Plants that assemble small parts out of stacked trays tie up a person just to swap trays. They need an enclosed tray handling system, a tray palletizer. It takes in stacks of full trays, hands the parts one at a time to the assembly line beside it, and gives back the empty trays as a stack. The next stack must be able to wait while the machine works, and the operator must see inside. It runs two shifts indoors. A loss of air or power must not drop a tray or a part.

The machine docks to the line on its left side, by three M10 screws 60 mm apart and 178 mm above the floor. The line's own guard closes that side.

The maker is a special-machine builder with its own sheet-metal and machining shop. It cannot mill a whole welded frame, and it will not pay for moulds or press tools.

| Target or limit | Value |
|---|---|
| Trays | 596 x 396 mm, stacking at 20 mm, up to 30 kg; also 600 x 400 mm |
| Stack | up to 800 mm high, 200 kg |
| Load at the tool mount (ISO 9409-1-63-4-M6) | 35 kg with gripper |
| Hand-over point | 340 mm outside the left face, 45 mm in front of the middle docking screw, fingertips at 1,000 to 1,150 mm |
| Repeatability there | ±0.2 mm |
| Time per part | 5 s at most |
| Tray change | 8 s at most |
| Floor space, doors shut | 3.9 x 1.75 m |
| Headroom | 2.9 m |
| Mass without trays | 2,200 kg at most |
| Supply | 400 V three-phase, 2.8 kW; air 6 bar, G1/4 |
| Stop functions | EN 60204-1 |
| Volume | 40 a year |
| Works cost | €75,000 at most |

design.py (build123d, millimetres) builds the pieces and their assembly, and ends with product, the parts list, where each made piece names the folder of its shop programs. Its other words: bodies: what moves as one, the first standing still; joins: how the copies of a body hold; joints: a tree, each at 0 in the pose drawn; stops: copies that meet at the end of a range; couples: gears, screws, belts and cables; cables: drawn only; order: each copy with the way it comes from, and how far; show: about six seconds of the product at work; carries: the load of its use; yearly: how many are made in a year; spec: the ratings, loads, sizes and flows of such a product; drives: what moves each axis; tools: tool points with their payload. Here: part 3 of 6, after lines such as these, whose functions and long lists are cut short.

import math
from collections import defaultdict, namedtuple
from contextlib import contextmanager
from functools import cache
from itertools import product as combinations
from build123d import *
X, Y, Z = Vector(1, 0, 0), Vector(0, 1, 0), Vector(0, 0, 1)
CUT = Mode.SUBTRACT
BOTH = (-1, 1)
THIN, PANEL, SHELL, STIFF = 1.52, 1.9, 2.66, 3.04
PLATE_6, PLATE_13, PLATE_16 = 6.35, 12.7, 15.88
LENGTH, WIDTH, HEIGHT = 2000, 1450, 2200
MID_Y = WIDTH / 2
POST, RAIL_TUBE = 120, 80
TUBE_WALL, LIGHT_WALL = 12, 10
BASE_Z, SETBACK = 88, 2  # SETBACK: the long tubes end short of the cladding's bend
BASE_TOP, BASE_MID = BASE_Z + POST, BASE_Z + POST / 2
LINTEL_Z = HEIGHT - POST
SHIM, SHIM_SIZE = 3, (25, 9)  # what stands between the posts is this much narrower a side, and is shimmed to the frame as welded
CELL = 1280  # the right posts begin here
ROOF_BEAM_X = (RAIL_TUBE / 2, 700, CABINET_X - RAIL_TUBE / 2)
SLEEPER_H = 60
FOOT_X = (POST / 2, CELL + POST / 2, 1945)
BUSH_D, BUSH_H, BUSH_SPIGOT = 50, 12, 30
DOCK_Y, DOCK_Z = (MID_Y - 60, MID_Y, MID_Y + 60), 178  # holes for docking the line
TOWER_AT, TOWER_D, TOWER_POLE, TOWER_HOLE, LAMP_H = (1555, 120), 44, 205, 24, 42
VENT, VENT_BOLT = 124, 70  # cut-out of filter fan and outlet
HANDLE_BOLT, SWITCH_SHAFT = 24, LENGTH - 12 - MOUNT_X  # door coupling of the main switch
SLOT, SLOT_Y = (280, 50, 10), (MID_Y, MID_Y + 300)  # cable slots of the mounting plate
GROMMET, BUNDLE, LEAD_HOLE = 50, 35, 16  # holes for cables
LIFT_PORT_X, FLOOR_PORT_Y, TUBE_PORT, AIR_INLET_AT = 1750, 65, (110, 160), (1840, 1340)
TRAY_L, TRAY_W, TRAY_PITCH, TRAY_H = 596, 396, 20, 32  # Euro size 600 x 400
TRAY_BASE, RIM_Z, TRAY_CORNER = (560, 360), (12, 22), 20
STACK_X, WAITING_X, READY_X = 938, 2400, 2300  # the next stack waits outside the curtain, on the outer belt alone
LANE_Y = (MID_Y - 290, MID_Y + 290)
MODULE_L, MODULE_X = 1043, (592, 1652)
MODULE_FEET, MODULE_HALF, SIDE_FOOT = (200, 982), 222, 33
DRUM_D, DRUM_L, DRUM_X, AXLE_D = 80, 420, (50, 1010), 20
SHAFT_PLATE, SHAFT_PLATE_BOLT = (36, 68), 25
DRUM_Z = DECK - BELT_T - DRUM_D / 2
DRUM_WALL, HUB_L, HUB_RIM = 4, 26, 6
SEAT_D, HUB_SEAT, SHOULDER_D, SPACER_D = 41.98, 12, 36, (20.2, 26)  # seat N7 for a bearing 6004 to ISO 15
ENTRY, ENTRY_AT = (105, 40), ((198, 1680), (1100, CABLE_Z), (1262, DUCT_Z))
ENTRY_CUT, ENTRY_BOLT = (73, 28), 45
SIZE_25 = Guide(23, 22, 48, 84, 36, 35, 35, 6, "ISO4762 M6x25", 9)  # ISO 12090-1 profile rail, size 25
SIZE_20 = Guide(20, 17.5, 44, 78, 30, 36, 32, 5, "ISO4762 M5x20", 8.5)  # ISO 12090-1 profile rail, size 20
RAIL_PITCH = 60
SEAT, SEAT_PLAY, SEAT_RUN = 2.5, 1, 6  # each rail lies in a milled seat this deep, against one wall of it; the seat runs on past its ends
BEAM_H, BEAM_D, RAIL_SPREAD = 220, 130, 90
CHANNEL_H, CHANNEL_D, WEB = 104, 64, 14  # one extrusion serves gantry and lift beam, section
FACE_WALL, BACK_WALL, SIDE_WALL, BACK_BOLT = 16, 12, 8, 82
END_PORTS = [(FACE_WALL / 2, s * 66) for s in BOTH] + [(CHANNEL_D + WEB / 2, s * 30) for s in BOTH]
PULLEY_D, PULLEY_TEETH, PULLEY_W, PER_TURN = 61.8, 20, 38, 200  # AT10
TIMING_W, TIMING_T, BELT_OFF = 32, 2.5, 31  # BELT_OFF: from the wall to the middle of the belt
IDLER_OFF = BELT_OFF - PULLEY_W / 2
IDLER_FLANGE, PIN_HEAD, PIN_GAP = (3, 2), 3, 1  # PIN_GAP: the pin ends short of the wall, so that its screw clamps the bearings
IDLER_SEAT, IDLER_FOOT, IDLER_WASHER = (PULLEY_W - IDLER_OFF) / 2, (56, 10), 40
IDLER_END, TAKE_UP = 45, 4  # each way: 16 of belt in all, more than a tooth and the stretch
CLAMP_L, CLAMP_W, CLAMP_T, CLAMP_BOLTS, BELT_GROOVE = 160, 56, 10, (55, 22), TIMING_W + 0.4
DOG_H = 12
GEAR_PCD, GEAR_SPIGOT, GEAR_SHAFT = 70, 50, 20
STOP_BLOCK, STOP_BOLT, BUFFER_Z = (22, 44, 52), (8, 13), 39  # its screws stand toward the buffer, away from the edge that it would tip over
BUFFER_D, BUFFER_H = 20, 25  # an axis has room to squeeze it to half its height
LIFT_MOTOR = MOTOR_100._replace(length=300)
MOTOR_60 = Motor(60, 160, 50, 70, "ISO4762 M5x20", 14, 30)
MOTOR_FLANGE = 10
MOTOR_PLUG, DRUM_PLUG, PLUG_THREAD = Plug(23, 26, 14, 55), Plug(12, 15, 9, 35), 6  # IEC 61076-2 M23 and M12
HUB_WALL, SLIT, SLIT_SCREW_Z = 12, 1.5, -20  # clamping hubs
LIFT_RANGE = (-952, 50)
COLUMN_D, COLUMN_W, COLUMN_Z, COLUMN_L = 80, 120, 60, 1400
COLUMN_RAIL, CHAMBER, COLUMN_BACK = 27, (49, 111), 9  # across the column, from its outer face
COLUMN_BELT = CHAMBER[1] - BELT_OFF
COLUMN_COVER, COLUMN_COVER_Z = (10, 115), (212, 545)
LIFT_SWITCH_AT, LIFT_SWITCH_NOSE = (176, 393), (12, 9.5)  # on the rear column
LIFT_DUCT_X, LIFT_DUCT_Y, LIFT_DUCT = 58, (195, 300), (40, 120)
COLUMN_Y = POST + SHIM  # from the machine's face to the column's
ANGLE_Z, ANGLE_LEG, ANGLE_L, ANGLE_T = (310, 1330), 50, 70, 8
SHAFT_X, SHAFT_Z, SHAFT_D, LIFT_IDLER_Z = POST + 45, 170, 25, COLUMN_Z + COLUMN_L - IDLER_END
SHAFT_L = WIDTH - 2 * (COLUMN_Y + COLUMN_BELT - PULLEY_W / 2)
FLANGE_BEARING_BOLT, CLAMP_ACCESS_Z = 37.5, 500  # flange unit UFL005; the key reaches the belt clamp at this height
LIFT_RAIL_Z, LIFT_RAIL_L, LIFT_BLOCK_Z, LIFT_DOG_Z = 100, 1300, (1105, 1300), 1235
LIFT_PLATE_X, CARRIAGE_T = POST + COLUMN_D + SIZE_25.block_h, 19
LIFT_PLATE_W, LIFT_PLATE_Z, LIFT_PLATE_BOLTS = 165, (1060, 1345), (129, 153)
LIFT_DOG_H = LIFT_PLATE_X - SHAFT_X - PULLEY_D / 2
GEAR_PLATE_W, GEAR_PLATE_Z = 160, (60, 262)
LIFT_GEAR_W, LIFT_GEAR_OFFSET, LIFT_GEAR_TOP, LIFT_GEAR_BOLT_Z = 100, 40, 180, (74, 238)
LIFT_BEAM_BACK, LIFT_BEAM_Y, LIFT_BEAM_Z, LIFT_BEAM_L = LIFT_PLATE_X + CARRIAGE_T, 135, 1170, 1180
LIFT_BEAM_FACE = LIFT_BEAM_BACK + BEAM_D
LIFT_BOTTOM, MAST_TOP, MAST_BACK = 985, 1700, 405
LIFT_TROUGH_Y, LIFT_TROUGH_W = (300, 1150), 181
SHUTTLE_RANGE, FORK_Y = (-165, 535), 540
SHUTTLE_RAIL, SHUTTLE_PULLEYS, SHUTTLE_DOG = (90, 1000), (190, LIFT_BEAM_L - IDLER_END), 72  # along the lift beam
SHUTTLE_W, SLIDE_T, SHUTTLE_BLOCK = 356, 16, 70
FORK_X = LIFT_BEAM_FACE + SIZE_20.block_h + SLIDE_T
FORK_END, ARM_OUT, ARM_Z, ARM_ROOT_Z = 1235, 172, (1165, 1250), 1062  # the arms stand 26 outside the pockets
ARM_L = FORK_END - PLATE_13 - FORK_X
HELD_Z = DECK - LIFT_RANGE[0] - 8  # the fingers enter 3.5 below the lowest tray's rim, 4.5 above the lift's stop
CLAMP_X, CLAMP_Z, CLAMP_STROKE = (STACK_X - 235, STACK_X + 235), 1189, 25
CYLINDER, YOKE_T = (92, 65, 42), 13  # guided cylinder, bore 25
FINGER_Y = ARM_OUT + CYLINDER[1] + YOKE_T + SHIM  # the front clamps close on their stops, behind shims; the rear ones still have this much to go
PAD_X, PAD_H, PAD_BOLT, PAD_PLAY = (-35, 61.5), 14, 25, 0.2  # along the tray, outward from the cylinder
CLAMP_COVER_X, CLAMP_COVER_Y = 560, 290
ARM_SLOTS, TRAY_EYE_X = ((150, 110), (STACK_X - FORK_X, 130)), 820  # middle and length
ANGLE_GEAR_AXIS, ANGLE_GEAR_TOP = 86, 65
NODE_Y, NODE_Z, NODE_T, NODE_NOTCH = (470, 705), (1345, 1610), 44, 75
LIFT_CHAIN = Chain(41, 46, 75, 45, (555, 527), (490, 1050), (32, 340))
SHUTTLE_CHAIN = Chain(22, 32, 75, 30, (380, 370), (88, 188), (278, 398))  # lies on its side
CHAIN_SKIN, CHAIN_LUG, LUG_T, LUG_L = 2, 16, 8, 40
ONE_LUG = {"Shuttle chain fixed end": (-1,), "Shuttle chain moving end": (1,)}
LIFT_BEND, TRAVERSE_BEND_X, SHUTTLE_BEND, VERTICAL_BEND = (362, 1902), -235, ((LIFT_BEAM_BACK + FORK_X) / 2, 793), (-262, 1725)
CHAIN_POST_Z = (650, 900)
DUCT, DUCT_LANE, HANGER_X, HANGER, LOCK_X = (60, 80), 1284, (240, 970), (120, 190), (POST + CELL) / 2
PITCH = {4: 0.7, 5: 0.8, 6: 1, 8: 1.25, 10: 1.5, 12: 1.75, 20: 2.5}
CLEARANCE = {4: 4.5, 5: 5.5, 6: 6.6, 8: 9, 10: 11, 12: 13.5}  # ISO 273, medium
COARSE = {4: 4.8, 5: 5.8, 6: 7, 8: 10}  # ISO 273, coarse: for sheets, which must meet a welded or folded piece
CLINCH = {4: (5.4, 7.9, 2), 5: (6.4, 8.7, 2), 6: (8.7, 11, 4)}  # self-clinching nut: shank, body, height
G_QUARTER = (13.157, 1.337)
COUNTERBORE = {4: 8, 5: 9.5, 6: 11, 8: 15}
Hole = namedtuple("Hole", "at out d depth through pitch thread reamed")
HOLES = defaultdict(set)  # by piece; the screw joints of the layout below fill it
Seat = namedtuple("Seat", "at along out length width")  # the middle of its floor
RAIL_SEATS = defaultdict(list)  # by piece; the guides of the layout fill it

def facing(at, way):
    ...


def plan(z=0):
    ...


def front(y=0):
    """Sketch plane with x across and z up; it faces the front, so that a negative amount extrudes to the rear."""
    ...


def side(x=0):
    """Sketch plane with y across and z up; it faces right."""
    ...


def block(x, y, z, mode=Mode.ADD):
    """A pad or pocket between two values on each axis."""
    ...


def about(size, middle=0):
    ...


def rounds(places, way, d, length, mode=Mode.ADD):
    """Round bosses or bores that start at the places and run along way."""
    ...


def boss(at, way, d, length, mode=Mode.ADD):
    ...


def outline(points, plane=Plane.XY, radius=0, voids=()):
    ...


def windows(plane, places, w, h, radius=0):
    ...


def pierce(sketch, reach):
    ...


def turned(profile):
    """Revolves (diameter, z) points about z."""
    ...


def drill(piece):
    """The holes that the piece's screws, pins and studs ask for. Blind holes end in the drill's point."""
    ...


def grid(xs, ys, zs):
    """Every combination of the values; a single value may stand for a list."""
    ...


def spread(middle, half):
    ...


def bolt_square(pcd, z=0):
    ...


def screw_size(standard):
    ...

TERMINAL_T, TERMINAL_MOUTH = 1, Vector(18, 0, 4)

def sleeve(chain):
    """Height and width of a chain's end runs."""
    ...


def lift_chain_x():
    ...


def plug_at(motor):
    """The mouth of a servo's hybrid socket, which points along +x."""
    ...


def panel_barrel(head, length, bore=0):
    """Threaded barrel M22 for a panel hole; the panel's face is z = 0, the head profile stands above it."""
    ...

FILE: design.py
def make_tower_pole():
    """The neck of its foot lines the hole in the roof."""
    with BuildPart() as part:
        turned([(10, -6), (TOWER_HOLE - 2, -6), (TOWER_HOLE - 0.5, -5), (TOWER_HOLE - 0.5, 0), (70, 0), (70, 5), (30, 5), (26, 10), (20, 10), (20, TOWER_POLE), (10, TOWER_POLE)])
        drill("Tower pole")
    return part.part


def tower_module(h):
    with BuildPart() as part:
        turned([(0, 0), (TOWER_D - 2, 0), (TOWER_D, 1), (TOWER_D, h - 1), (TOWER_D - 2, h), (0, h)])
    return part.part


def make_tower_base():
    return tower_module(24)


def make_green_lamp():
    return tower_module(LAMP_H)


def make_amber_lamp():
    return tower_module(LAMP_H)


def make_red_lamp():
    return tower_module(LAMP_H)


def make_tower_cap():
    return tower_module(12)


def vent(piece, depth):
    """Louvred frame on the outside (z > 0) of a panel, its filter or fan behind."""
    with BuildPart() as part:
        extrude(windows(plan(), [(0, 0)], 156, 156, 6), amount=8)
        block(about(VENT - 2), about(VENT - 2), (0, -depth))
        extrude(windows(plan(8), [(0, 14 * k) for k in range(-3, 4)], 108, 8), amount=-depth - 8, mode=CUT)
        drill(piece)
    return part.part


def make_filter_fan():
    return vent("Filter fan", 55)


def make_outlet_filter():
    return vent("Outlet filter", 20)


def make_mains_inlet():
    """IEC 60309, five poles, 16 A."""
    with BuildPart() as part:
        extrude(windows(plan(), [(0, 0)], 80, 80, 6), amount=8)
        turned([(0, -30), (46, -30), (46, 0), (62, 0), (62, 50), (56, 50), (56, 12), (0, 12)])
        rounds([(13 * math.cos(k * math.tau / 5), 13 * math.sin(k * math.tau / 5), 12) for k in range(5)], Z, 5, 30)
        drill("Mains inlet")
    return part.part


def make_cable_entry():
    with BuildPart() as part:
        extrude(windows(plan(), [(0, 0)], *ENTRY, 4), amount=8)
        pierce(windows(plan(), [(0, 0)], ENTRY_CUT[0] - 4, ENTRY_CUT[1] - 2, 6), 8)
        drill("Cable entry")
    return part.part


def edge_guard(d, length, inside):
    with BuildPart() as part:
        turned([(inside, -length), (d - 1, -length), (d, 1 - length), (d, 0), (d + 4, 0), (d + 4, 2), (inside, 2)])
    return part.part


def make_grommet():
    return edge_guard(GROMMET, 6, GROMMET - 5)


def make_long_grommet():
    return edge_guard(BUNDLE, 16, BUNDLE - 5)


def make_sealing_grommet():
    return edge_guard(LEAD_HOLE, 14, 5.2)


def make_slot_guard():
    w, h, r = SLOT
    with BuildPart() as part:
        extrude(windows(plan(), [(0, 0)], w, h, r), amount=-6)
        extrude(windows(plan(), [(0, 0)], w + 4, h + 4, r + 2), amount=2)
        pierce(windows(plan(), [(0, 0)], w - 5, h - 5, r - 2.5), 6)
    return part.part


def make_air_inlet():
    """Bulkhead fitting with a G1/4 port to ISO 228."""
    with BuildPart() as part:
        add(panel_barrel([(27, 0), (27, 14)], 35, 10))
        boss((0, 0, 14), -Z, G_QUARTER[0], 12, CUT)
    return part.part


def make_photocell():
    with BuildPart() as part:
        extrude(windows(plan(), [(0, 0)], 22, 56, 2), amount=13)
        boss((0, 23, 0), -Z, 8, 2)
        drill("Photocell")
    return part.part


def duct(piece, length, w, h, slots=()):
    """Slotted wiring duct along x, its floor on z = 0; the lid is left off over the screws"""
    with BuildPart() as part:
        block((0, length), about(w), (0, h))
        block((0, length), about(w - 4), (2, h - 2), CUT)
        extrude(windows(plan(h), [(hole.at[0], 0) for hole in HOLES[piece] if hole.out[2]], 30, w - 4), amount=-2, mode=CUT)
        if slots:
            pierce(windows(front(), [(x, h / 2 + 3) for x in slots], 12, h - 16), w)
        drill(piece)
    return part.part


BASE_DUCT_X, BASE_DUCT, CABINET_DUCT_Y = (300, 1200), (45, 76), (210, 1240)


def make_roof_duct():
    return duct("Roof duct", CELL - 60, DUCT[1], DUCT[0])


def make_base_duct():
    return duct("Base duct", BASE_DUCT_X[1] - BASE_DUCT_X[0], *BASE_DUCT)


def make_lift_duct():
    length = LIFT_DUCT_Y[1] - LIFT_DUCT_Y[0]
    return duct("Lift duct", length, *LIFT_DUCT, range(12, length, 20))


def make_cabinet_duct():
    length = CABINET_DUCT_Y[1] - CABINET_DUCT_Y[0]
    return duct("Cabinet duct", length, 60, 80, range(10, length, 20))


DIN_L = 1000


def din_section(play=0):
    """Top hat rail 35 x 7.5 to IEC 60715."""
    right = [(13.5, 0), (13.5, 6.5 - play), (17.5 + play, 6.5 - play), (17.5 + play, 7.5), (12.5, 7.5), (12.5, 1)]
    return right + [(-y, z) for y, z in right[::-1]]


def make_din_rail():
    with BuildPart() as part:
        extrude(outline(din_section(), side()), amount=DIN_L)
        drill("Din rail")
    return part.part


DEVICES = {  # width, height, depth of the boxed units; the back is z = 0, y is up
    "Servo drive": (64, 230, 190), "Inverter": (54, 150, 140), "Mains filter": (60, 190, 90), "Braking resistor": (60, 230, 40),
    "Main switch": (70, 90, 100), "Air unit": (160, 200, 80), "Valve block": (220, 110, 70), "Height scanner": (205, 85, 38),
    "Fork valve": (110, 56, 45), "Valve node": (NODE_Y[1] - NODE_Y[0], NODE_Z[1] - NODE_Z[0] - 30, NODE_T),
    "Curtain sender": (30, 840, 35), "Curtain receiver": (30, 840, 35), "Muting arm": (30, 190, 30), "Tray sensor": (44, 50, 30), "Lift switch": (34, 28, 22),
}
RAIL_DEVICES = {
    "Circuit breaker": (54, 85, 70), "Contactor": (45, 85, 90), "Power supply": (70, 125, 125), "Controller": (180, 100, 75),
    "Safety controller": (90, 100, 115), "Terminal strip": (360, 60, 48),
}
EAR, EAR_T = 15, 4


def device(piece):
    """Housing with a mounting ear above and below, and two plug fields on its front."""
    w, h, d = DEVICES[piece]
    with BuildPart() as part:
        block(about(w), about(h + 2 * EAR), (0, EAR_T))
        extrude(windows(plan(), [(0, 0)], w, h, 3), amount=d)
        extrude(windows(plan(d), [(0, s * h / 4) for s in BOTH], w - 16, h / 2 - 14, 2), amount=-1.5, mode=CUT)
        drill(piece)
    return part.part


def rail_device(piece):
    """Housing that clips over the lips of the rail, with a terminal step above and below."""
    w, h, d = RAIL_DEVICES[piece]
    with BuildPart() as part:
        half = [(h / 2, 3), (h / 2, d - 18), (h / 2 - 16, d - 18), (h / 2 - 16, d)]
        extrude(outline(half + [(-y, z) for y, z in half[::-1]], side()), amount=w / 2, both=True)
        block(about(w), about(27.2), (0, 7.5), CUT)
        block(about(w), about(35), (6.5, 7.5), CUT)
        extrude(windows(plan(d - 18), [(x - w / 2, s * (h / 2 - 8)) for x in range(9, w - 5, 18) for s in BOTH], 8, 8), amount=-5, mode=CUT)
    return part.part


def make_servo_drive():
    return device("Servo drive")


def make_inverter():
    return device("Inverter")


def make_mains_filter():
    return device("Mains filter")


def make_braking_resistor():
    return device("Braking resistor")


def make_main_switch():
    with BuildPart() as part:
        add(device("Main switch"))
        boss((0, 0, 0), Z, 8, SWITCH_SHAFT)  # extension shaft to the door's handle
    return part.part


def make_curtain_sender():
    return device("Curtain sender")


def make_curtain_receiver():
    return device("Curtain receiver")


def make_muting_arm():
    return device("Muting arm")


def make_muting_reflector():
    """A bar with a reflector at each end, where the crossed beams of the arm opposite meet it."""
    w, length, _ = DEVICES["Muting arm"]
    with BuildPart() as part:
        block(about(length + 2 * EAR), about(w), (0, 6))
        extrude(windows(plan(6), [(x, 0) for x in about(length - 10)], 36, w - 4, 2), amount=6)
        drill("Muting reflector")
    return part.part


def make_tray_sensor():
    """Its window, toward +x, looks down on the rim of the top tray."""
    w, _, d = DEVICES["Tray sensor"]
    with BuildPart() as part:
        add(device("Tray sensor"))
        extrude(windows(side(w / 2), [(0, (TRAY_W + TRAY_BASE[1] + 8) / 4 - ARM_OUT)], 30, 10, 2), amount=-1, mode=CUT)
    return part.part


def make_lift_switch():
    """Its nose looks through the column's wall, and senses the belt clamp."""
    w, h, d = DEVICES["Lift switch"]
    with BuildPart() as part:
        block(about(w), about(h + 2 * EAR), (0, EAR_T))
        extrude(windows(plan(), [(0, 0)], w, h, 3), amount=d)
        boss((LIFT_SWITCH_NOSE[0], 0, 0), -Z, LIFT_SWITCH_NOSE[1], COLUMN_W - CHAMBER[1])
        drill("Lift switch")
    return part.part


def make_air_unit():
    return device("Air unit")


def make_valve_block():
    return device("Valve block")


def make_height_scanner():
    return device("Height scanner")


def make_fork_valve():
    return device("Fork valve")


def make_valve_node():
    """Its cover is flat, and is cut back round the lower rear corner."""
    w, h, d = DEVICES["Valve node"]
    with BuildPart() as part:
        extrude(windows(plan(), [(0, 0)], w, h + 2 * EAR, 3), amount=d)
        boss((-w / 2, -h / 2 - EAR, 0), Z, 2 * NODE_NOTCH, d, CUT)
        drill("Valve node")
    return part.part


def make_circuit_breaker():
    return rail_device("Circuit breaker")


def make_contactor():
    return rail_device("Contactor")


def make_power_supply():
    return rail_device("Power supply")


def make_controller():
    return rail_device("Controller")


def make_safety_controller():
    return rail_device("Safety controller")


def make_terminal_strip():
    return rail_device("Terminal strip")


# ================================================================ layout: the words
# The machine is laid out in the order of its assembly. Each call places a copy, and notes its body and its step;
# a screw joint also gives the pieces that it passes their holes.
PLACES = defaultdict(list)
BODIES = defaultdict(list, frame=[])
JOINS, JOINTS, COUPLES, DRIVES, STOPS, ORDER = [], [], [], [], [], []
BENCH = {}  # by sheet: the steps that press its nuts and studs in
MOUTHS = {}  # by name: the mouth of an earth terminal or a plug, and the way that it faces
now = {"frame": Location(), "body": "frame", "steps": ORDER}
ALONG_Y, UPRIGHT, HALF_TURN = Rot(0, 0, 90), Rot(0, -90, 0), Rot(0, 0, 180)


def axes(origin, x, z):
    return Location(Plane(origin, x_dir=x, z_dir=z))


def numbers(vector):
    return tuple(round(v, 3) + 0.0 for v in vector)


def spot(point, frame=None):
    return numbers(((frame or now["frame"]) * Pos(Vector(point))).position)


def heading(way, frame=None):
    frame = frame or now["frame"]
    return numbers((frame * Pos(Vector(way))).position - frame.position)


def place_of(copy):
    piece, _, number = copy.rpartition("-")
    return PLACES[piece][int(number) - 1]


def copies(piece, shape):
    return [place * shape for place in PLACES[piece]]


@contextmanager
def setting(**changes):
    before = dict(now)
    now.update(changes)
    yield
    now.update(before)


def within(place):
    return setting(frame=now["frame"] * place)


def riding(body):
    return setting(body=body)


def step(copies, *moves):
    """The copies come along the moves, which are given from their place outward."""
    if len(moves) > 1:
        now["steps"].append({"put": copies, "path": [heading(move) for move in moves]})
    else:
        now["steps"].append({"put": copies, "from": heading(moves[0].normalized()), "travel": round(moves[0].length)})


@contextmanager
def aside(name, *moves):
    """What is put here is built on the bench first, and then comes as one."""
    steps = []
    with setting(steps=steps):
        yield
    now["steps"].append({"group": name, "steps": steps})
    step(["@" + name], *moves)


def put(piece, place, *moves, body=None):
    """Places a copy. Without moves it comes in the same step as the copy before it."""
    PLACES[piece].append(now["frame"] * place)
    copy = f"{piece}-{len(PLACES[piece])}"
    BODIES[body or now["body"]].append(copy)
    step([copy], *moves) if moves else now["steps"][-1]["put"].append(copy)
    return copy


def put_all(piece, places, *moves, body=None):
    return [put(piece, place, *(() if k else moves), body=body) for k, place in enumerate(places)]


def put_sheet(piece, place, *moves, body=None):
    """A sheet that gets its clinch nuts and studs on the bench, before it goes in."""
    with aside(f"{piece.lower()} {len(PLACES[piece]) + 1}", *moves):
        copy = put(piece, place, Z, body=body)
        BENCH[copy] = now["steps"]
    return copy


def thread_on(piece, place, how="threaded"):
    copy = put(piece, place, Z)
    now["steps"][-1] = {"put": [copy], "in_place": how}
    return copy


def join(how, a, *others):
    JOINS.extend([a, b, how] for b in others)


def joint(name, kind, at, axis, stroke=None, on=None, **more):
    """A joint moves the body of its own name."""
    JOINTS.append({"name": name, "type": kind, "on": on or now["body"], "moves": name, "at": spot(at), "axis": heading(axis),
                   **({"range": stroke} if stroke else {}), **more})


def bore(copy, at, out, d, depth, through=True, pitch=0, thread=0, reamed=False):
    local = place_of(copy).inverse() * now["frame"]
    HOLES[copy.rpartition("-")[0]].add(Hole(spot(at, local), heading(out, local), d, round(depth, 2), through, pitch, thread, reamed))


def tap(copy, at, out, d, engaged=0, wall=0, pitch=None):
    """Tapped through a wall, or blind: two pitches past the screw's tip, and drilled two more."""
    pitch = pitch or PITCH[d]
    thread = wall or math.ceil(2 * engaged + 4 * pitch) / 2
    bore(copy, at, out, d, wall or math.ceil(2 * thread + 4 * pitch) / 2, bool(wall), pitch, thread)


def screw_name(standard):
    return ("Cap screw " if standard.startswith("ISO4762") else "Button screw ") + standard.split()[1]


def body_of(copy):
    return next(name for name, members in BODIES.items() if copy in members)


def pressed_in(piece, sheet, t, points, out, hole):
    """Clinch nuts or flush-head studs, from the far face of a sheet; the points lie on the face toward out."""
    for point in points:
        bore(sheet, point, out, hole, t)
    with setting(steps=BENCH[sheet]):
        places = [facing(Vector(point) - out * t, out if piece == "Stud" else -out) for point in points]
        join("press", sheet, *put_all(piece, places, -out * (17 if piece == "Stud" else 3), body=body_of(sheet)))

def lock_nuts(points, out):
    put_all("Stud nut", [facing(point, out) for point in points], out * 14)


def screws(standard, out, points, through, into, wall=0, sunk=0, way=()):
    """Screws with their heads toward out. The points lie on the outer face of the first of the copies that they pass,
    which are given with their thicknesses (None: air). sunk: the depth of a counterbore; way: the moves, if the way in is long.
    A sheet that is thinner than the screw gets clinch nuts, of hardened stainless steel in a stainless sheet.
    Screws on the axes, their drives and the locks go in with medium thread locker."""
    d, length = screw_size(standard)
    entries = []
    for point in map(Vector, points):
        depth = 0
        for copy, thickness in through.items():
            if copy:
                bore(copy, point - out * depth, out, (COARSE if standard.startswith("ISO7380") and thickness <= STIFF else CLEARANCE)[d], thickness)
            if sunk and not depth:
                bore(copy, point, out, COUNTERBORE[d], sunk, through=False)
            depth += thickness
        entries.append(point - out * depth)
    if 0 < wall < d and into in BENCH:
        pressed_in(f"Clinch nut M{d}", into, wall, entries, out, CLINCH[d][0])
    else:
        for entry in entries:
            tap(into, entry, out, d, length + sunk - depth, wall)
    body = body_of(into)
    return put_all(screw_name(standard), [facing(Vector(p) - out * sunk, out) for p in points], *(way or [out * (length + sunk + 2)]), body=body)


def cap(size):
    return "ISO4762 " + size


def button(size):
    return "ISO7380 " + size


def earth_point(name, metal, t, at, out, toward, stud=False):
    """A ring terminal on a bare spot, under a screw of its own; on a stud where the other face must stay flush."""
    place, top = axes(at, toward, out), Vector(at) + out * TERMINAL_T
    if stud:
        pressed_in("Stud", metal, t, [at], out, 5)
    with riding(body_of(metal)):
        put("Ring terminal", place, out * 16)
        lock_nuts([top], out) if stud else screws(cap("M5x8" if t < 5 else "M5x10"), out, [top], {None: TERMINAL_T}, metal, t)
    MOUTHS[name] = Vector(spot(TERMINAL_MOUTH, now["frame"] * place)), Vector(heading(toward))


def grommet(sheet, at, out):
    bore(sheet, at, out, GROMMET, SHELL)
    join("press", sheet, put("Grommet", facing(at, out), out * 10))  # its lip springs behind the sheet


def sealing_grommet(wall_piece, t, at, out):
    """Closes round one lead."""
    bore(wall_piece, at, out, LEAD_HOLE, t)
    join("press", wall_piece, put("Sealing grommet", facing(at, out), out * 18))


def cable_entry(place, through, into, wall):
    """A frame with split inserts that seal and grip the cables, over a cut-out."""
    with within(place):
        entry = put("Cable entry", Pos(), Z * 20)
        screws(cap("M4x16" if through else "M4x14"), Z, grid(spread(0, ENTRY_BOLT), 0, 8), {entry: 8, **through}, into, wall)


def plug_in(name, piece, size, unit, at, out, toward):
    """An angled plug on a motor's socket; its cable leaves toward."""
    tap(unit, at, out, size.thread, PLUG_THREAD, pitch=1)
    put(piece, axes(at, toward, out), out * 12)
    MOUTHS[name] = Vector(spot(Vector(at) + out * size.bend + toward * size.tail)), Vector(heading(toward))


def shims(points, out, way):
    """Packs that slide in along way, each round a screw; the points lie on the face that looks toward out."""
    put_all("Shim pack", [axes(point, way, out) for point in points], way * -40)


def long_grommet(wall_piece, at, out, sheet=None, wall=TUBE_WALL):
    """In the wall of a tube, and in the sheet that lies on it."""
    bore(wall_piece, at, out, BUNDLE, wall)
    if sheet:
        at = Vector(at) + out * SHELL
        bore(sheet, at, out, BUNDLE, SHELL)
    join("press", wall_piece, put("Long grommet", facing(at, out), out * 20))


# ================================================================ layout: frame
def foot(at, wall_piece):
    """Bush under a wall, for a foot that is screwed into it later."""
    bush = put("Foot bush", Pos(at), -Z * 30)
    bore(wall_piece, at, -Z, BUSH_SPIGOT, TUBE_WALL)
    join("weld", bush, wall_piece)  # MAG fillet


def stand(places):
    for x, y, z in places:
        with aside(f"foot {len(PLACES['Foot nut']) + 1}", -Z * 70):
            put("Levelling foot", Pos(x, y, 0), Z)
            put("Foot nut", Pos(x, y, z - BUSH_H - 10), Z * 80)


SIDES = (("Front", 0, 1), ("Rear", WIDTH, -1))  # name, outer face, the way inward
base, left_post, right_post, lintel, end_plate = {}, {}, {}, {}, {}
with aside("frame", Z * 100):  # its screw holes are drilled and tapped after welding, from the foot of the front left post
    for name, face, way in SIDES:
        base[way] = put(f"{name} base tube", Pos(SETBACK, face + way * POST / 2, BASE_MID), Z * 150)
        if way > 0:
            cross_tube = put("Cross tube", Pos(RAIL_TUBE / 2, POST, BASE_MID) * ALONG_Y, Y * 50)
    join("weld", cross_tube, *base.values())  # all frame seams are MAG welded
    sleepers = put_all("Sleeper", [Pos(x, TUBE_WALL, BASE_Z - SLEEPER_H / 2) * ALONG_Y for x in
                                   (MODULE_X[0] + MODULE_FEET[0], MODULE_X[0] + MODULE_FEET[1], MODULE_X[1] + MODULE_FEET[0])], -Z * 50)
    for name, face, way in SIDES:
        y = face + way * POST / 2
        end_plate[way] = put("Base end plate", axes((LENGTH - PLATE_13, face, BASE_MID), Z * -way, X), X * 50)
        for x in FOOT_X:
            foot((x, y, BASE_Z), base[way])
        left_post[way] = put(f"{name} left post", Pos(POST / 2, y, BASE_TOP) * UPRIGHT, Z * 50)
        right_post[way] = put(f"{name} right post", Pos(CELL + POST / 2, y, BASE_TOP) * UPRIGHT, Z * 50)
        lintel[way] = put(f"{name} lintel", Pos(SETBACK, y, LINTEL_Z + POST / 2), Z * 150)
        join("weld", base[way], end_plate[way], left_post[way], right_post[way], *sleepers)
        join("weld", lintel[way], left_post[way], right_post[way])
    roof_beams = put_all("Roof beam", [Pos(x, POST, HEIGHT - RAIL_TUBE / 2) * ALONG_Y for x in ROOF_BEAM_X], Z * 100)
    for way in BOTH:
        join("weld", lintel[way], *roof_beams[:2])
        join("weld", right_post[way], roof_beams[2])
    stand(grid(FOOT_X, (POST / 2, WIDTH - POST / 2), BASE_Z))
for y in DOCK_Y:
    tap(cross_tube, (0, y, DOCK_Z), -X, 10, wall=TUBE_WALL)


# ================================================================ layout: what the linear axes share
def guide(piece, size, length, bed, positions, body):
    """A rail from the origin along x, on z = 0, and its blocks. It is pressed to its seat's wall at -y while its screws are tightened."""
    local = place_of(bed).inverse() * now["frame"]
    seat = Seat(spot((length / 2, SEAT_PLAY / 2, 0), local), heading(X, local), heading(Z, local), length + 2 * SEAT_RUN, size.rail_w + SEAT_PLAY)
    RAIL_SEATS[bed.rpartition("-")[0]].append(seat)
    copy = put(piece, Pos(), Z * 30)
    count = int((length - 30) // RAIL_PITCH)
    holes = [(length - count * RAIL_PITCH) / 2 + k * RAIL_PITCH for k in range(count + 1)]
    screws(size.rail_screw, Z, grid(holes, 0, size.rail_h), {copy: size.rail_h}, bed, FACE_WALL, size.sunk)
    kind = "Guide block 25" if size is SIZE_25 else "Guide block 20"
    return [put(kind, Pos(x, 0, 0), X * (length - x + size.block_l), body=body) for x in positions]


def bolt_to_blocks(carriage, blocks, size):
    t, standard, sunk = (CARRIAGE_T, cap("M6x20"), 6.5) if size is SIZE_25 else (SLIDE_T, cap("M5x16"), 5.5)
    for copy in blocks:
        with setting(frame=place_of(copy)):
            screws(standard, Z, grid(about(size.along), about(size.across), size.block_h + t), {carriage: t}, copy, sunk=sunk)


def buffer(at, out, seat, wall=0):
    tap(seat, at, out, 6, 10, wall)
    return put("Buffer", facing(at, out), out * 15)


def end_stops(name, stroke, edges, bed, carriages):
    """Stop blocks in line with a rail; edges: where the carriage ends, as drawn."""
    for way, end, edge, carriage in zip(BOTH, stroke, edges, carriages):
        with within(Pos(edge + end + way * BUFFER_H, 0, SEAT) * Rot(0, 0, 90 - 90 * way)):
            with aside(f"stop {len(PLACES['Stop block']) + 1}", Z * 60):
                stop = put("Stop block", Pos(), Z)
                rubber = buffer((0, 0, BUFFER_Z), -X, stop)
            screws(cap("M6x55"), Z, grid(STOP_BOLT[0], spread(0, STOP_BOLT[1]), STOP_BLOCK[2]), {stop: STOP_BLOCK[2]}, bed, sunk=7)
        STOPS.append({"joint": name, "at": end, "between": [carriage, rubber]})


def ball_bearing(size, place, move, inner_body, outer_body):
    return put(f"Bearing {size} inner", place, move, body=inner_body), put(f"Bearing {size} outer", place, body=outer_body)


def idler(name):
    """Roller, bearings, pin and foot, which will stand on the wall z = 0."""
    between = IDLER_OFF + IDLER_SEAT
    roller = put("Idler roller", Pos(0, 0, IDLER_OFF), Z, body=name)
    rings = [ball_bearing(6004, Pos(0, 0, between - HUB_SEAT), -Z * 20, now["body"], name)]
    put("Spacer", Pos(0, 0, between), Z * 30)
    rings.append(ball_bearing(6004, Pos(0, 0, between + IDLER_OFF), Z * 20, now["body"], name))
    pin = put("Idler pin", Pos(0, 0, PIN_GAP), Z * 60)
    sole = put("Idler foot", Pos(), -Z * 20)
    join("press", roller, *(outer for _, outer in rings))
    join("press", pin, *(inner for inner, _ in rings))
    joint(name, "hinge", (0, 0, BELT_OFF), Z)
    return roller, pin, sole


def take_up(pin, sole, wall_piece, wall, end_cap, t):
    """The take-up screw pulls an idler toward the profile's end cap, at +x; the screw behind the wall then locks it."""
    rim = IDLER_FOOT[0] / 2
    screws(cap("M6x35" if t == PLATE_6 else "M6x40"), X, [(IDLER_END + t, 0, IDLER_FOOT[1] / 2)], {end_cap: t, None: IDLER_END - rim}, sole, rim - AXLE_D / 2)
    bore(wall_piece, (0, 0, 0), Z, CLEARANCE[10] + 2 * TAKE_UP, wall)
    washer = put("Idler washer", Pos(0, 0, -wall - PLATE_6), -Z * 10)
    screws(cap(f"M10x{wall + 21}"), -Z, [(0, 0, -wall - PLATE_6)], {washer: PLATE_6, None: wall + PIN_GAP}, pin)


def pinch(hub, shaft, shaft_d, z, housing=None):
    """A screw draws a hub's slit shut on its shaft; the key reaches it through the housing."""
    x, out = shaft_d / 2 + 4, 20
    screws(cap("M4x16"), Y, [(x, out, z)], {hub: out - SLIT / 2, None: SLIT}, hub, out, out - 6, [Y * 60])
    join("clamp", hub, shaft)
    if housing:
        bore(housing, (x, 50, z), Y, 9, 45)


def servo(axis, motor, lead, seat, wall=0):
    """Servo motor with its flange on z = 0; its rotor is the body of the same name, and its cable leaves along lead."""
    name = axis.lower()
    case, shaft = put(f"{axis} motor", Pos(), Z * 60), put(f"{axis} rotor", Pos(), body=f"{name} rotor")
    screws(motor.screw, Z, bolt_square(motor.pcd, MOTOR_FLANGE), {case: MOTOR_FLANGE}, seat, wall)
    plug_in(f"{name} motor", "Motor plug", MOTOR_PLUG, case, plug_at(motor), X, lead)
    joint(f"{name} rotor", "hinge", (0, 0, 0), Z)
    return case, shaft


def belt_couples(name, wheel, pulley, dog, loop, sense, idlers):
    COUPLES.append({"follows": wheel, "drive": name, "ratio": sense * 360 / PER_TURN, "between": [pulley, dog], "belt": loop})
    COUPLES.extend({"follows": follower, "drive": wheel, "between": [roller, driver], "belt": band} for follower, roller, driver, band in idlers)


def beam_drive(axis, beam, end_cap, t, pulleys, dog_at, motor, motor_place, lead, ratio, rating):
    """Gearbox, servo, pulley, idler and belt of a beam, in its coordinates; end_cap: the plate at the idler's end, t thick.
    The belt is laid round the idler and clamped to its dog on the bench, and the loop then slides onto the pulley. Returns the dog."""
    name = axis.lower()
    with within(axes((pulleys[0], CHANNEL_D + WEB, 0), X, Y)):
        gearbox = put(f"{axis} gearbox", Pos(), Z * 120)
        output = put(f"{axis} gear output", Pos(), body=f"{name} pulley")
        pinion = put(f"{axis} gear input", motor_place, body=f"{name} rotor")
        bore(beam, (0, 0, 0), Z, GEAR_SPIGOT + 0.1, WEB)  # milled seat for the gearbox's spigot
        screws(cap("M6x25"), -Z, bolt_square(GEAR_PCD, -WEB), {beam: WEB}, gearbox)
        with within(motor_place):
            case, shaft = servo(axis, motor, lead, gearbox)
            pinch(pinion, shaft, motor.shaft, SLIT_SCREW_Z, gearbox)
    with within(axes((pulleys[0], CHANNEL_D, 0), X, -Y)):
        pulley = put("Drive pulley", Pos(0, 0, IDLER_OFF), Z * 60, body=f"{name} pulley")
        screws(cap("M6x20"), Z, [(0, 0, IDLER_OFF + PULLEY_W)], {pulley: 7}, output)
        joint(f"{name} pulley", "hinge", (0, 0, BELT_OFF), Z)
    at_idler = axes((pulleys[1], CHANNEL_D, 0), X * (pulleys[1] - pulleys[0]), -Y)
    with aside(f"{name} belt", -Y * 110):
        with within(at_idler):
            roller, pin, sole = idler(f"{name} idler")
        loop = thread_on(f"{axis} belt", axes((min(pulleys), CHANNEL_D - BELT_OFF, 0), X, Y))
        with riding(name), within(Pos(dog_at, CHANNEL_D - BELT_OFF, PULLEY_D / 2)):
            dog = put(f"{axis} dog", Pos(), Z * 10)
            belt_clamp(dog, DOG_H + TIMING_T)
    with within(at_idler):
        take_up(pin, sole, beam, WEB, end_cap, t)
    belt_couples(name, f"{name} pulley", pulley, dog, loop, -1, [(f"{name} idler", roller, pulley, loop)])
    COUPLES.append({"follows": f"{name} rotor", "drive": f"{name} pulley", "ratio": ratio, "between": [pinion, output], "unit": True})
    DRIVES.append({"joint": name, "by": [case, shaft], **rating, "brake": True})
    return dog


def beam_guides(piece, size, run, beam, positions, body):
    blocks = []
    for z in spread(0, RAIL_SPREAD):
        with within(axes((run[0], 0, z), X, -Y)):
            blocks += guide(piece, size, run[1], beam, [u - run[0] for u in positions], body)
    return blocks


def belt_clamp(dog, wall=0):
    """Under the dog's grooved face, z = 0."""
    clamp = put("Belt clamp", Pos(0, 0, -CLAMP_T), -Z * 10)
    screws(cap("M5x20"), -Z, grid(spread(0, CLAMP_BOLTS[0]), spread(0, CLAMP_BOLTS[1]), -CLAMP_T), {clamp: CLAMP_T}, dog, wall)


def bolt_to_dog(carriage, dog, size):
    t = CARRIAGE_T if size is SIZE_25 else SLIDE_T
    with setting(frame=place_of(dog)):
        screws(cap("M6x25"), -Y, grid(spread(0, 40), BELT_OFF - CHANNEL_D - size.block_h - t, (DOG_H + TIMING_T) / 2), {carriage: t}, dog, sunk=6.5)


def beam_cover(axis, beam, length, cover_screws):
    cover = put(f"{axis} cover", axes((0, -SEAT, 0), X, -Y), X * (length + 10))
    screws(button("M5x8"), -Y, grid(cover_screws, -SEAT - THIN, -CHANNEL_H / 2 - 6), {cover: THIN}, beam)


def energy_chain(axis, chain, stroke, sense, move, turn=Rot()):
    """About the middle of its bend; sense: 1 if the axis runs toward the bend; turn: of the moving end, for the side of its lugs."""
    name = axis.lower()
    fixed = put(f"{axis} chain fixed end", Pos(-chain.radius, 0, 0), move)
    put(f"{axis} chain loop", Pos(), body=f"{name} chain")
    moving = put(f"{axis} chain moving end", Pos(chain.radius, 0, 0) * turn, body=name)
    joint(f"{name} chain", "slide", (-chain.radius, 0, -chain.fixed[0]), Z * sense, [end / 2 for end in stroke])
    COUPLES.append({"follows": f"{name} chain", "drive": name, "ratio": 0.5, "cable": True})  # no cable pulls it: a rolling chain's bend goes half the way
    return fixed, moving


def lug_points(end, chain, run, x):
    """One screw in each of two lugs, or two in a single one."""
    (h, w), sides, middle = sleeve(chain), ONE_LUG.get(end.rpartition("-")[0], BOTH), LUG_L / 2 - run[1]
    return grid(x - h / 2, [way * (w + CHAIN_LUG) / 2 for way in sides], middle if sides == BOTH else spread(middle, LUG_L / 4))


def bolt_into_lug(end, chain, run, support, t):
    with setting(frame=place_of(end)):
        screws(button("M5x10"), -X, lug_points(end, chain, run, -t), {support: t}, end, LUG_T)


def bolt_through_lug(end, chain, run, support, wall=0, **between):
    with setting(frame=place_of(end)):
        screws(cap("M5x16"), X, lug_points(end, chain, run, LUG_T), {end: LUG_T, **between}, support, wall)


def mount(piece, place, wall_piece, wall, standard=cap("M5x10"), way=(), studs=False):
    """A boxed unit, held by its two ears."""
    ears = about(DEVICES[piece][1] + EAR)
    with within(place):
        copy = put(piece, Pos(), Z * 20)
        if studs:
            pressed_in("Stud", wall_piece, wall, grid(0, ears, 0), Z, 5)
            for point in grid(0, ears, EAR_T):
                bore(copy, point, Z, CLEARANCE[5], EAR_T)
            lock_nuts(grid(0, ears, EAR_T), Z)
        else:
            screws(standard, Z, grid(0, ears, EAR_T), {copy: EAR_T}, wall_piece, wall, way=way)
    return copy


# ================================================================ layout: tray lift, shuttle and fork
def lift_column(name, face, way):
    """Column with rail, blocks, idler, bearing and pulley; returns what the later steps need."""
    def across(v):
        return face + way * (COLUMN_Y + v)

    column = put(f"{name} column", Pos(POST, across(0), COLUMN_Z), Z)
    track = axes((POST + COLUMN_D, across(COLUMN_RAIL), LIFT_RAIL_Z), Z, X)
    with within(track):
        blocks = guide("Lift rail", SIZE_25, LIFT_RAIL_L, column, [z - LIFT_RAIL_Z for z in LIFT_BLOCK_Z], "lift")
    top = COLUMN_Z + COLUMN_L + PLATE_6
    end_cap = put("Column cap", axes((POST, across(0), top - PLATE_6 * (way > 0)), X, Z * way), Z * 10)
    screws(button("M5x16"), Z, grid((POST + BACK_WALL / 2, POST + COLUMN_D - FACE_WALL / 2), across(COLUMN_RAIL), top), {end_cap: PLATE_6}, column)
    with within(axes((SHAFT_X, across(CHAMBER[1]), LIFT_IDLER_Z), Z, Y * -way)):
        with aside(f"{name.lower()} lift idler", Y * -way * 90):
            roller, pin, sole = idler(f"{name.lower()} lift idler")
        take_up(pin, sole, column, COLUMN_W - CHAMBER[1], end_cap, PLATE_6)
    for v in spread(COLUMN_BELT, CLAMP_BOLTS[1]):
        bore(column, (POST, across(v), CLAMP_ACCESS_Z), -X, 10, COLUMN_BACK)
    with within(axes((SHAFT_X, across(COLUMN_W), SHAFT_Z), Z, Y * way)):
        housing, insert = put("Flange bearing", Pos(), Z * 20), put("Bearing insert", Rot(0, 0, 90 - 90 * way), body="lift shaft")
        bore(column, (0, 0, 0), Z, 30, COLUMN_W - CHAMBER[1])
        screws(cap("M8x20"), Z, grid(spread(0, FLANGE_BEARING_BOLT), 0, 10), {housing: 10}, column, COLUMN_W - CHAMBER[1])
    pulley = put("Lift pulley", axes((SHAFT_X, across(COLUMN_BELT - PULLEY_W / 2), SHAFT_Z), X, Y * way), X * 90, body="lift shaft")
    with riding("lift"), aside(f"{name.lower()} lift plate", X * 70):
        carriage = put(f"{name} lift plate", axes((LIFT_PLATE_X, across(0), LIFT_PLATE_Z[0]), Y, X), Z)
        with within(axes((SHAFT_X + PULLEY_D / 2, across(COLUMN_BELT), LIFT_DOG_Z), Z, X)):
            dog = put("Lift dog", Pos(), -Z * 10)
            screws(cap("M6x25"), Z, grid(spread(0, 30), spread(0, 14), LIFT_DOG_H + CARRIAGE_T), {carriage: CARRIAGE_T}, dog, sunk=6.5)
            belt_clamp(dog)
    bolt_to_blocks(carriage, blocks, SIZE_25)
    with within(track):
        end_stops("lift", LIFT_RANGE, [z - LIFT_RAIL_Z for z in LIFT_PLATE_Z], column, [carriage] * 2)
    return Column(column, carriage, insert, pulley, roller, dog)


def cross_pin(piece, length, y, hub, hub_d):
    bore(hub, (SHAFT_X, y, SHAFT_Z + hub_d / 2), Z, 8, hub_d)
    bore(cross_shaft, (SHAFT_X, y, SHAFT_Z + SHAFT_D / 2), Z, 8, SHAFT_D, reamed=True)
    join("press", put(piece, Pos(SHAFT_X, y, SHAFT_Z - length / 2), Z * 70, body="lift shaft"), cross_shaft)


def clamp(arm, hand, fixed):
    """Cylinder, finger and pad on an arm's outer face, y = 0; hand: the way to the tray's near end.
    The fixed side closes on its own stop with 6 bar, and is the datum; the other pushes the tray against it with 4 bar."""
    name, spare = f"clamp {len(PLACES['Clamp yoke']) + 1}", SHIM * (not fixed)
    cylinder, yoke = put("Clamp cylinder", Pos(), Y * 20), put("Clamp yoke", Pos(0, spare, 0), body=name)
    screws(button("M6x25"), -Y, grid(spread(0, 39), -PLATE_13, spread(0, 15)), {arm: PLATE_13}, cylinder)
    web, pad_z = FINGER_Y - ARM_OUT, HELD_Z + RIM_Z[0] - CLAMP_Z + STIFF + 0.5 + PAD_H / 2
    with riding(name):
        with aside(f"finger of {name}", Y * 80):
            finger, pad = put("Tray finger", Pos(0, web, 0), Z), put("Tray pad", axes((0, web, pad_z), hand, hand.cross(Y)), -Y * 20)
            screws(button("M5x20"), Y, grid(spread(0, PAD_BOLT), web + STIFF, pad_z), {finger: STIFF}, pad)
        if fixed:
            shims(grid(spread(0, 16), web - SHIM, 0), Y, -Z)
    screws(button("M6x16" if fixed else "M6x12"), Y, grid(spread(0, 16), web + STIFF, 0), {finger: STIFF, None: SHIM - spare}, yoke, YOKE_T)
    joint(name, "slide", (0, CYLINDER[1], 0), Y, (-spare, CLAMP_STROKE - spare))
    DRIVES.append({"joint": name, "by": [cylinder, yoke], "speed": 85, **({"rated": 225, "peak": 290} if fixed else {"rated": 150, "peak": 195})})


def fork():
    """Shuttle plate with arms, clamps, sensor and covers."""
    carriage = put("Shuttle plate", axes((FORK_X - SLIDE_T, FORK_Y, LIFT_BEAM_Z), Y, X), Z)
    arms = {}
    for way in BOTH:
        y = FORK_Y + way * (ARM_OUT - PLATE_13 / 2)
        arms[way] = put("Fork arm", axes((FORK_X, y + PLATE_13 / 2, ARM_Z[1]), X, -Y), X * 20)
        screws(cap("M6x30"), -X, grid(FORK_X - SLIDE_T, y, [ARM_ROOT_Z + 14 + 80 * k for k in range(3)]), {carriage: SLIDE_T}, arms[way], sunk=6.5)
    tie = put("Fork tie", axes((FORK_X + ARM_L, FORK_Y, sum(ARM_Z) / 2), Y, X), X * 20)
    mount("Tray sensor", axes((TRAY_EYE_X, FORK_Y + ARM_OUT, sum(ARM_Z) / 2), -Z, Y), arms[1], PLATE_13, cap("M5x12"))
    for way in BOTH:
        screws(button("M6x25"), X, grid(FORK_END, FORK_Y + way * (ARM_OUT - PLATE_13 / 2), spread(sum(ARM_Z) / 2, 25)), {tie: PLATE_13}, arms[way])
        outward = Rot(0, 0, 90 - 90 * way)
        for x in CLAMP_X:
            with within(Pos(x, FORK_Y + way * ARM_OUT, CLAMP_Z) * outward):
                clamp(arms[way], X * math.copysign(1, way * (x - STACK_X)), way < 0)
        with within(Pos((CLAMP_COVER_X + FORK_END) / 2, FORK_Y + way * ARM_OUT, ARM_Z[1]) * outward):
            cover = put("Clamp cover", Pos(), Z * 100)
            screws(button("M5x10"), Z, grid((-290, 0, 290), -PLATE_13 / 2, THIN), {cover: THIN}, arms[way])
    with within(axes((FORK_X, SHUTTLE_BEND[1] + LUG_L / 2 - SHUTTLE_CHAIN.moving[1], SHUTTLE_BEND_Z + sleeve(SHUTTLE_CHAIN)[1] / 2), Y, X)):
        bracket = put("Shuttle chain bracket", Pos(), Z * 20)
        screws(cap("M5x12"), Z, grid(spread(0, 12), 52, STIFF), {bracket: STIFF}, carriage)
    return carriage, bracket


Column = namedtuple("Column", "profile carriage insert pulley roller dog")
LIFT_BEAM = Pos(LIFT_BEAM_FACE, LIFT_BEAM_Y, LIFT_BEAM_Z) * ALONG_Y
SHUTTLE_BEND_Z = LIFT_BOTTOM + THIN + sleeve(SHUTTLE_CHAIN)[1] / 2
FORK_VALVE_Z = 1200
LIFT_MOTOR_PLACE = Pos(SHAFT_X - LIFT_GEAR_OFFSET, MID_Y, SHAFT_Z + LIFT_GEAR_TOP) * ALONG_Y  # its socket looks to the rear, out of the lift's way
columns, lift_belts = {}, {}
joint("lift", "slide", (LIFT_PLATE_X, MID_Y, LIFT_BEAM_Z), Z, LIFT_RANGE, after={"shuttle": LANE_Y[0] - FORK_Y})
joint("lift shaft", "hinge", (SHAFT_X, MID_Y, SHAFT_Z), Y)
joint("shuttle", "slide", (LIFT_BEAM_FACE, FORK_Y, LIFT_BEAM_Z), Y, SHUTTLE_RANGE, on="lift")
for _, face, way in SIDES:
    long_grommet(base[way], (TUBE_PORT[0], face + way * POST, TUBE_PORT[1]), Y * way)
with aside("lift unit", X * 20, Z * 150, X * LENGTH):
    with aside("front column", Z):
        columns[1] = lift_column(*SIDES[0])
    cross_shaft = put("Cross shaft", axes((SHAFT_X, MID_Y - SHAFT_L / 2, SHAFT_Z), X, Y), Y * 120, body="lift shaft")
    cross_pin("Pulley pin", 50, COLUMN_Y + COLUMN_BELT, columns[1].pulley, PULLEY_D)
    with aside("lift drive", Y * 650):
        lift_gearbox = put("Lift gearbox", Pos(SHAFT_X, MID_Y, SHAFT_Z), Z)
        lift_wheel = put("Lift gear output", axes((SHAFT_X, MID_Y, SHAFT_Z), X, Y), body="lift shaft")
        lift_pinion = put("Lift gear input", LIFT_MOTOR_PLACE, body="lift rotor")
        gearbox_plate = put("Gearbox plate", axes((RAIL_TUBE, MID_Y, GEAR_PLATE_Z[0]), Y, X), -X * 20)
        screws(cap("M8x25"), -X, grid(RAIL_TUBE, spread(MID_Y, 32), LIFT_GEAR_BOLT_Z), {gearbox_plate: PLATE_13}, lift_gearbox)
        with within(LIFT_MOTOR_PLACE):
            lift_motor = servo("Lift", LIFT_MOTOR, -Z, lift_gearbox)
            pinch(lift_pinion, lift_motor[1], LIFT_MOTOR.shaft, SLIT_SCREW_Z, lift_gearbox)
    cross_pin("Hub pin", 40, MID_Y - LIFT_GEAR_W / 2 - 12, lift_wheel, 40)
    with aside("rear column", Y * 130):
        columns[-1] = lift_column(*SIDES[1])
    cross_pin("Pulley pin", 50, WIDTH - COLUMN_Y - COLUMN_BELT, columns[-1].pulley, PULLEY_D)
    for _, face, way in SIDES:
        lift_belts[way] = thread_on("Lift belt", axes((SHAFT_X, face + way * (COLUMN_Y + COLUMN_BELT), SHAFT_Z), Z, Y))
        y = face + way * (COLUMN_Y + COLUMN_W + 24)
        tap(columns[way].insert, (SHAFT_X + 19, y, SHAFT_Z), X, 5, wall=7)
        put("Set screw", facing((SHAFT_X + SHAFT_D / 2 + 6, y, SHAFT_Z), X), X * 20, body="lift shaft")
    with riding("lift"), aside("lift beam", X * 100):
        with within(LIFT_BEAM):
            lift_beam = put("Lift beam", Pos(), Z)
            middle = FORK_Y - LIFT_BEAM_Y
            blocks = beam_guides("Shuttle rail", SIZE_20, SHUTTLE_RAIL, lift_beam, spread(middle, SHUTTLE_BLOCK), "shuttle")
            end_cap = put("Lift beam cap", axes((LIFT_BEAM_L, 0, 0), Y, X), X * 10)
            screws(button("M6x16"), X, [(LIFT_BEAM_L + PLATE_6, *port) for port in END_PORTS], {end_cap: PLATE_6}, lift_beam)
            dog = beam_drive("Shuttle", lift_beam, end_cap, PLATE_6, SHUTTLE_PULLEYS, middle + SHUTTLE_DOG,
                             MOTOR_60, axes((0, -ANGLE_GEAR_TOP, ANGLE_GEAR_AXIS), X, -Y), -Z, 10, {"rated": 360, "peak": 1080, "speed": 1000})
            beam_cover("Shuttle", lift_beam, LIFT_BEAM_L, (30, 220, 690, 1150))
        with riding("shuttle"), aside("fork", X * 150):
            shuttle_plate, chain_bracket = fork()
        bolt_to_blocks(shuttle_plate, blocks, SIZE_20)
        bolt_to_dog(shuttle_plate, dog, SIZE_20)
        with riding("shuttle"):
            mount("Fork valve", axes((FORK_X, FORK_Y, FORK_VALVE_Z), Y, X), shuttle_plate, 0, cap("M5x12"), [Z * 80])
        with within(LIFT_BEAM * axes((0, 0, RAIL_SPREAD), X, -Y)):
            end_stops("shuttle", SHUTTLE_RANGE, about(SHUTTLE_W, middle), lift_beam, [shuttle_plate] * 2)
        with within(axes((*SHUTTLE_BEND, SHUTTLE_BEND_Z), X, Y)):
            fixed, moving = energy_chain("Shuttle", SHUTTLE_CHAIN, SHUTTLE_RANGE, 1, Y * 60, HALF_TURN)
        bolt_into_lug(moving, SHUTTLE_CHAIN, SHUTTLE_CHAIN.moving, chain_bracket, STIFF)
        lift_trough = put("Lift trough", Pos(LIFT_BEAM_BACK, LIFT_TROUGH_Y[0], LIFT_BOTTOM), -Z * 120)
        screws(button("M5x10"), -X, grid(LIFT_BEAM_BACK - THIN, (LIFT_TROUGH_Y[0] + 30, MID_Y, LIFT_TROUGH_Y[1] - 30), LIFT_BEAM_Z - BACK_BOLT),
               {lift_trough: THIN}, lift_beam, BACK_WALL)
        bolt_into_lug(fixed, SHUTTLE_CHAIN, SHUTTLE_CHAIN.fixed, lift_trough, THIN)
        mast = put("Chain mast", Pos(LIFT_BEAM_BACK, LIFT_BEAM_Y, LIFT_BOTTOM), -Y * 300)
        screws(cap("M6x16"), -Y, [(LIFT_BEAM_FACE - depth, LIFT_BEAM_Y - STIFF, LIFT_BEAM_Z + z) for depth, z in END_PORTS], {mast: STIFF}, lift_beam)
    for _, face, way in SIDES:
        screws(cap("M8x30"), -X, grid(LIFT_PLATE_X, [face + way * (COLUMN_Y + v) for v in LIFT_PLATE_BOLTS], spread(LIFT_BEAM_Z, BACK_BOLT)),
               {columns[way].carriage: CARRIAGE_T}, lift_beam, BACK_WALL)
screws(cap("M10x25"), X, grid(RAIL_TUBE + PLATE_13, spread(MID_Y, 66), spread(BASE_MID - 23, 14)), {gearbox_plate: PLATE_13}, cross_tube, TUBE_WALL)
for (_, face, way), z in combinations(SIDES, ANGLE_Z):
    y = face + way * COLUMN_Y
    clip = put("Column angle", axes((POST, y, z - way * ANGLE_L / 2), Z * way, -X), -X * 130)
    screws(cap("M8x20"), -X, grid(POST - ANGLE_T, y + way * COLUMN_RAIL, spread(z, 18)), {clip: ANGLE_T}, columns[way].profile, BACK_WALL)
    shims(grid(POST - 32, face + way * POST, spread(z, 18)), Y * way, X)  # chosen so that the lift runs free from end to end
    screws(cap("M8x25"), Y * way, grid(POST - 32, y + way * ANGLE_T, spread(z, 18)), {clip: ANGLE_T, None: SHIM}, left_post[way], TUBE_WALL)
for _, face, way in SIDES:
    cover = put("Column cover", axes((POST - THIN * (way > 0), face + way * COLUMN_Y, 0), Y * way, X * way), -X * 20, Z * 60)
    screws(button("M5x8"), -X, grid(POST - THIN, face + way * (COLUMN_Y + COLUMN_BELT), (COLUMN_COVER_Z[0] + 25, COLUMN_COVER_Z[1] - 20)), {cover: THIN}, columns[way].profile, COLUMN_BACK)
with within(axes((LIFT_SWITCH_AT[0], WIDTH - COLUMN_Y - COLUMN_W, LIFT_SWITCH_AT[1]), X, -Y)):
    bore(columns[-1].profile, (LIFT_SWITCH_NOSE[0], 0, 0), Z, LIFT_SWITCH_NOSE[1] + 0.5, COLUMN_W - CHAMBER[1])
    mount("Lift switch", Pos(), columns[-1].profile, COLUMN_W - CHAMBER[1])
lift_duct = put("Lift duct", Pos(LIFT_DUCT_X, LIFT_DUCT_Y[0], BASE_TOP) * ALONG_Y, Z * 20)
screws(button("M5x10"), Z, grid(LIFT_DUCT_X, (LIFT_DUCT_Y[0] + 20, LIFT_DUCT_Y[1] - 20), BASE_TOP + 2), {lift_duct: 2}, cross_tube, TUBE_WALL, way=[Z * 135])
chain_post = put("Chain post", Pos(POST, POST, CHAIN_POST_Z[0]), -X * 180)
screws(cap("M6x16"), -X, grid(POST - STIFF, COLUMN_Y + COLUMN_RAIL, (CHAIN_POST_Z[0] + 25, CHAIN_POST_Z[1] - 25)), {chain_post: STIFF}, columns[1].profile, BACK_WALL)
with within(Pos(lift_chain_x(), *LIFT_BEND)):
    fixed, moving = energy_chain("Lift", LIFT_CHAIN, LIFT_RANGE, 1, Z * 1400)
bolt_into_lug(fixed, LIFT_CHAIN, LIFT_CHAIN.fixed, chain_post, STIFF)
bolt_into_lug(moving, LIFT_CHAIN, LIFT_CHAIN.moving, mast, STIFF)
belt_couples("lift", "lift shaft", columns[1].pulley, columns[1].dog, lift_belts[1], -1,
             [(f"{name.lower()} lift idler", columns[way].roller, columns[way].pulley, lift_belts[way]) for name, _, way in SIDES])
COUPLES.append({"follows": "lift rotor", "drive": "lift shaft", "ratio": 10, "between": [lift_pinion, lift_wheel], "unit": True})
DRIVES.append({"joint": "lift", "by": lift_motor, "rated": 1350, "peak": 4000, "speed": 1000, "brake": True})


# ================================================================ layout: conveyors
def drum_idler(name):
    """About its axis, z."""
    shell = put("Drum tube", Pos(0, 0, HUB_RIM - DRUM_L / 2), Z, body=name)
    ends = (Rot(), Rot(180, 0, 0))
    hubs = []
    for end in ends:
        with within(end):
            hubs.append(put("Drum hub", Pos(0, 0, -DRUM_L / 2), -Z * 30, body=name))
    join("glue", shell, *hubs)  # anaerobic retaining compound; the spacers keep the hubs in
    axle = put("Drum axle", Pos(0, 0, -MODULE_HALF - SIDE_FOOT), Z * 500)
    inner_rings = []
    for end, hub in zip(ends, hubs):
        with within(end):
            inner, outer = ball_bearing(6004, Pos(0, 0, -DRUM_L / 2), -Z * 65, "frame", name)
        join("press", hub, outer)
        inner_rings.append(inner)
    join("press", axle, *inner_rings)
    for end in ends:
        with within(end):
            put("Spacer", Pos(0, 0, -MODULE_HALF), -Z * 50)
    joint(name, "hinge", (0, 0, 0), Z)
    return shell, axle


def shaft_plate(side_sheet, way):
    """On the outer face of a side, over the end of the drum motor's shaft."""
    y = way * (MODULE_HALF + STIFF)
    holder = put("Shaft plate", axes((DRUM_X[1], y, DRUM_Z), X, Y * way), Y * way * 30)
    screws(button("M6x16"), Y * -way, grid(DRUM_X[1], way * MODULE_HALF, spread(DRUM_Z, SHAFT_PLATE_BOLT)), {side_sheet: STIFF}, holder, PLATE_13)
    return holder
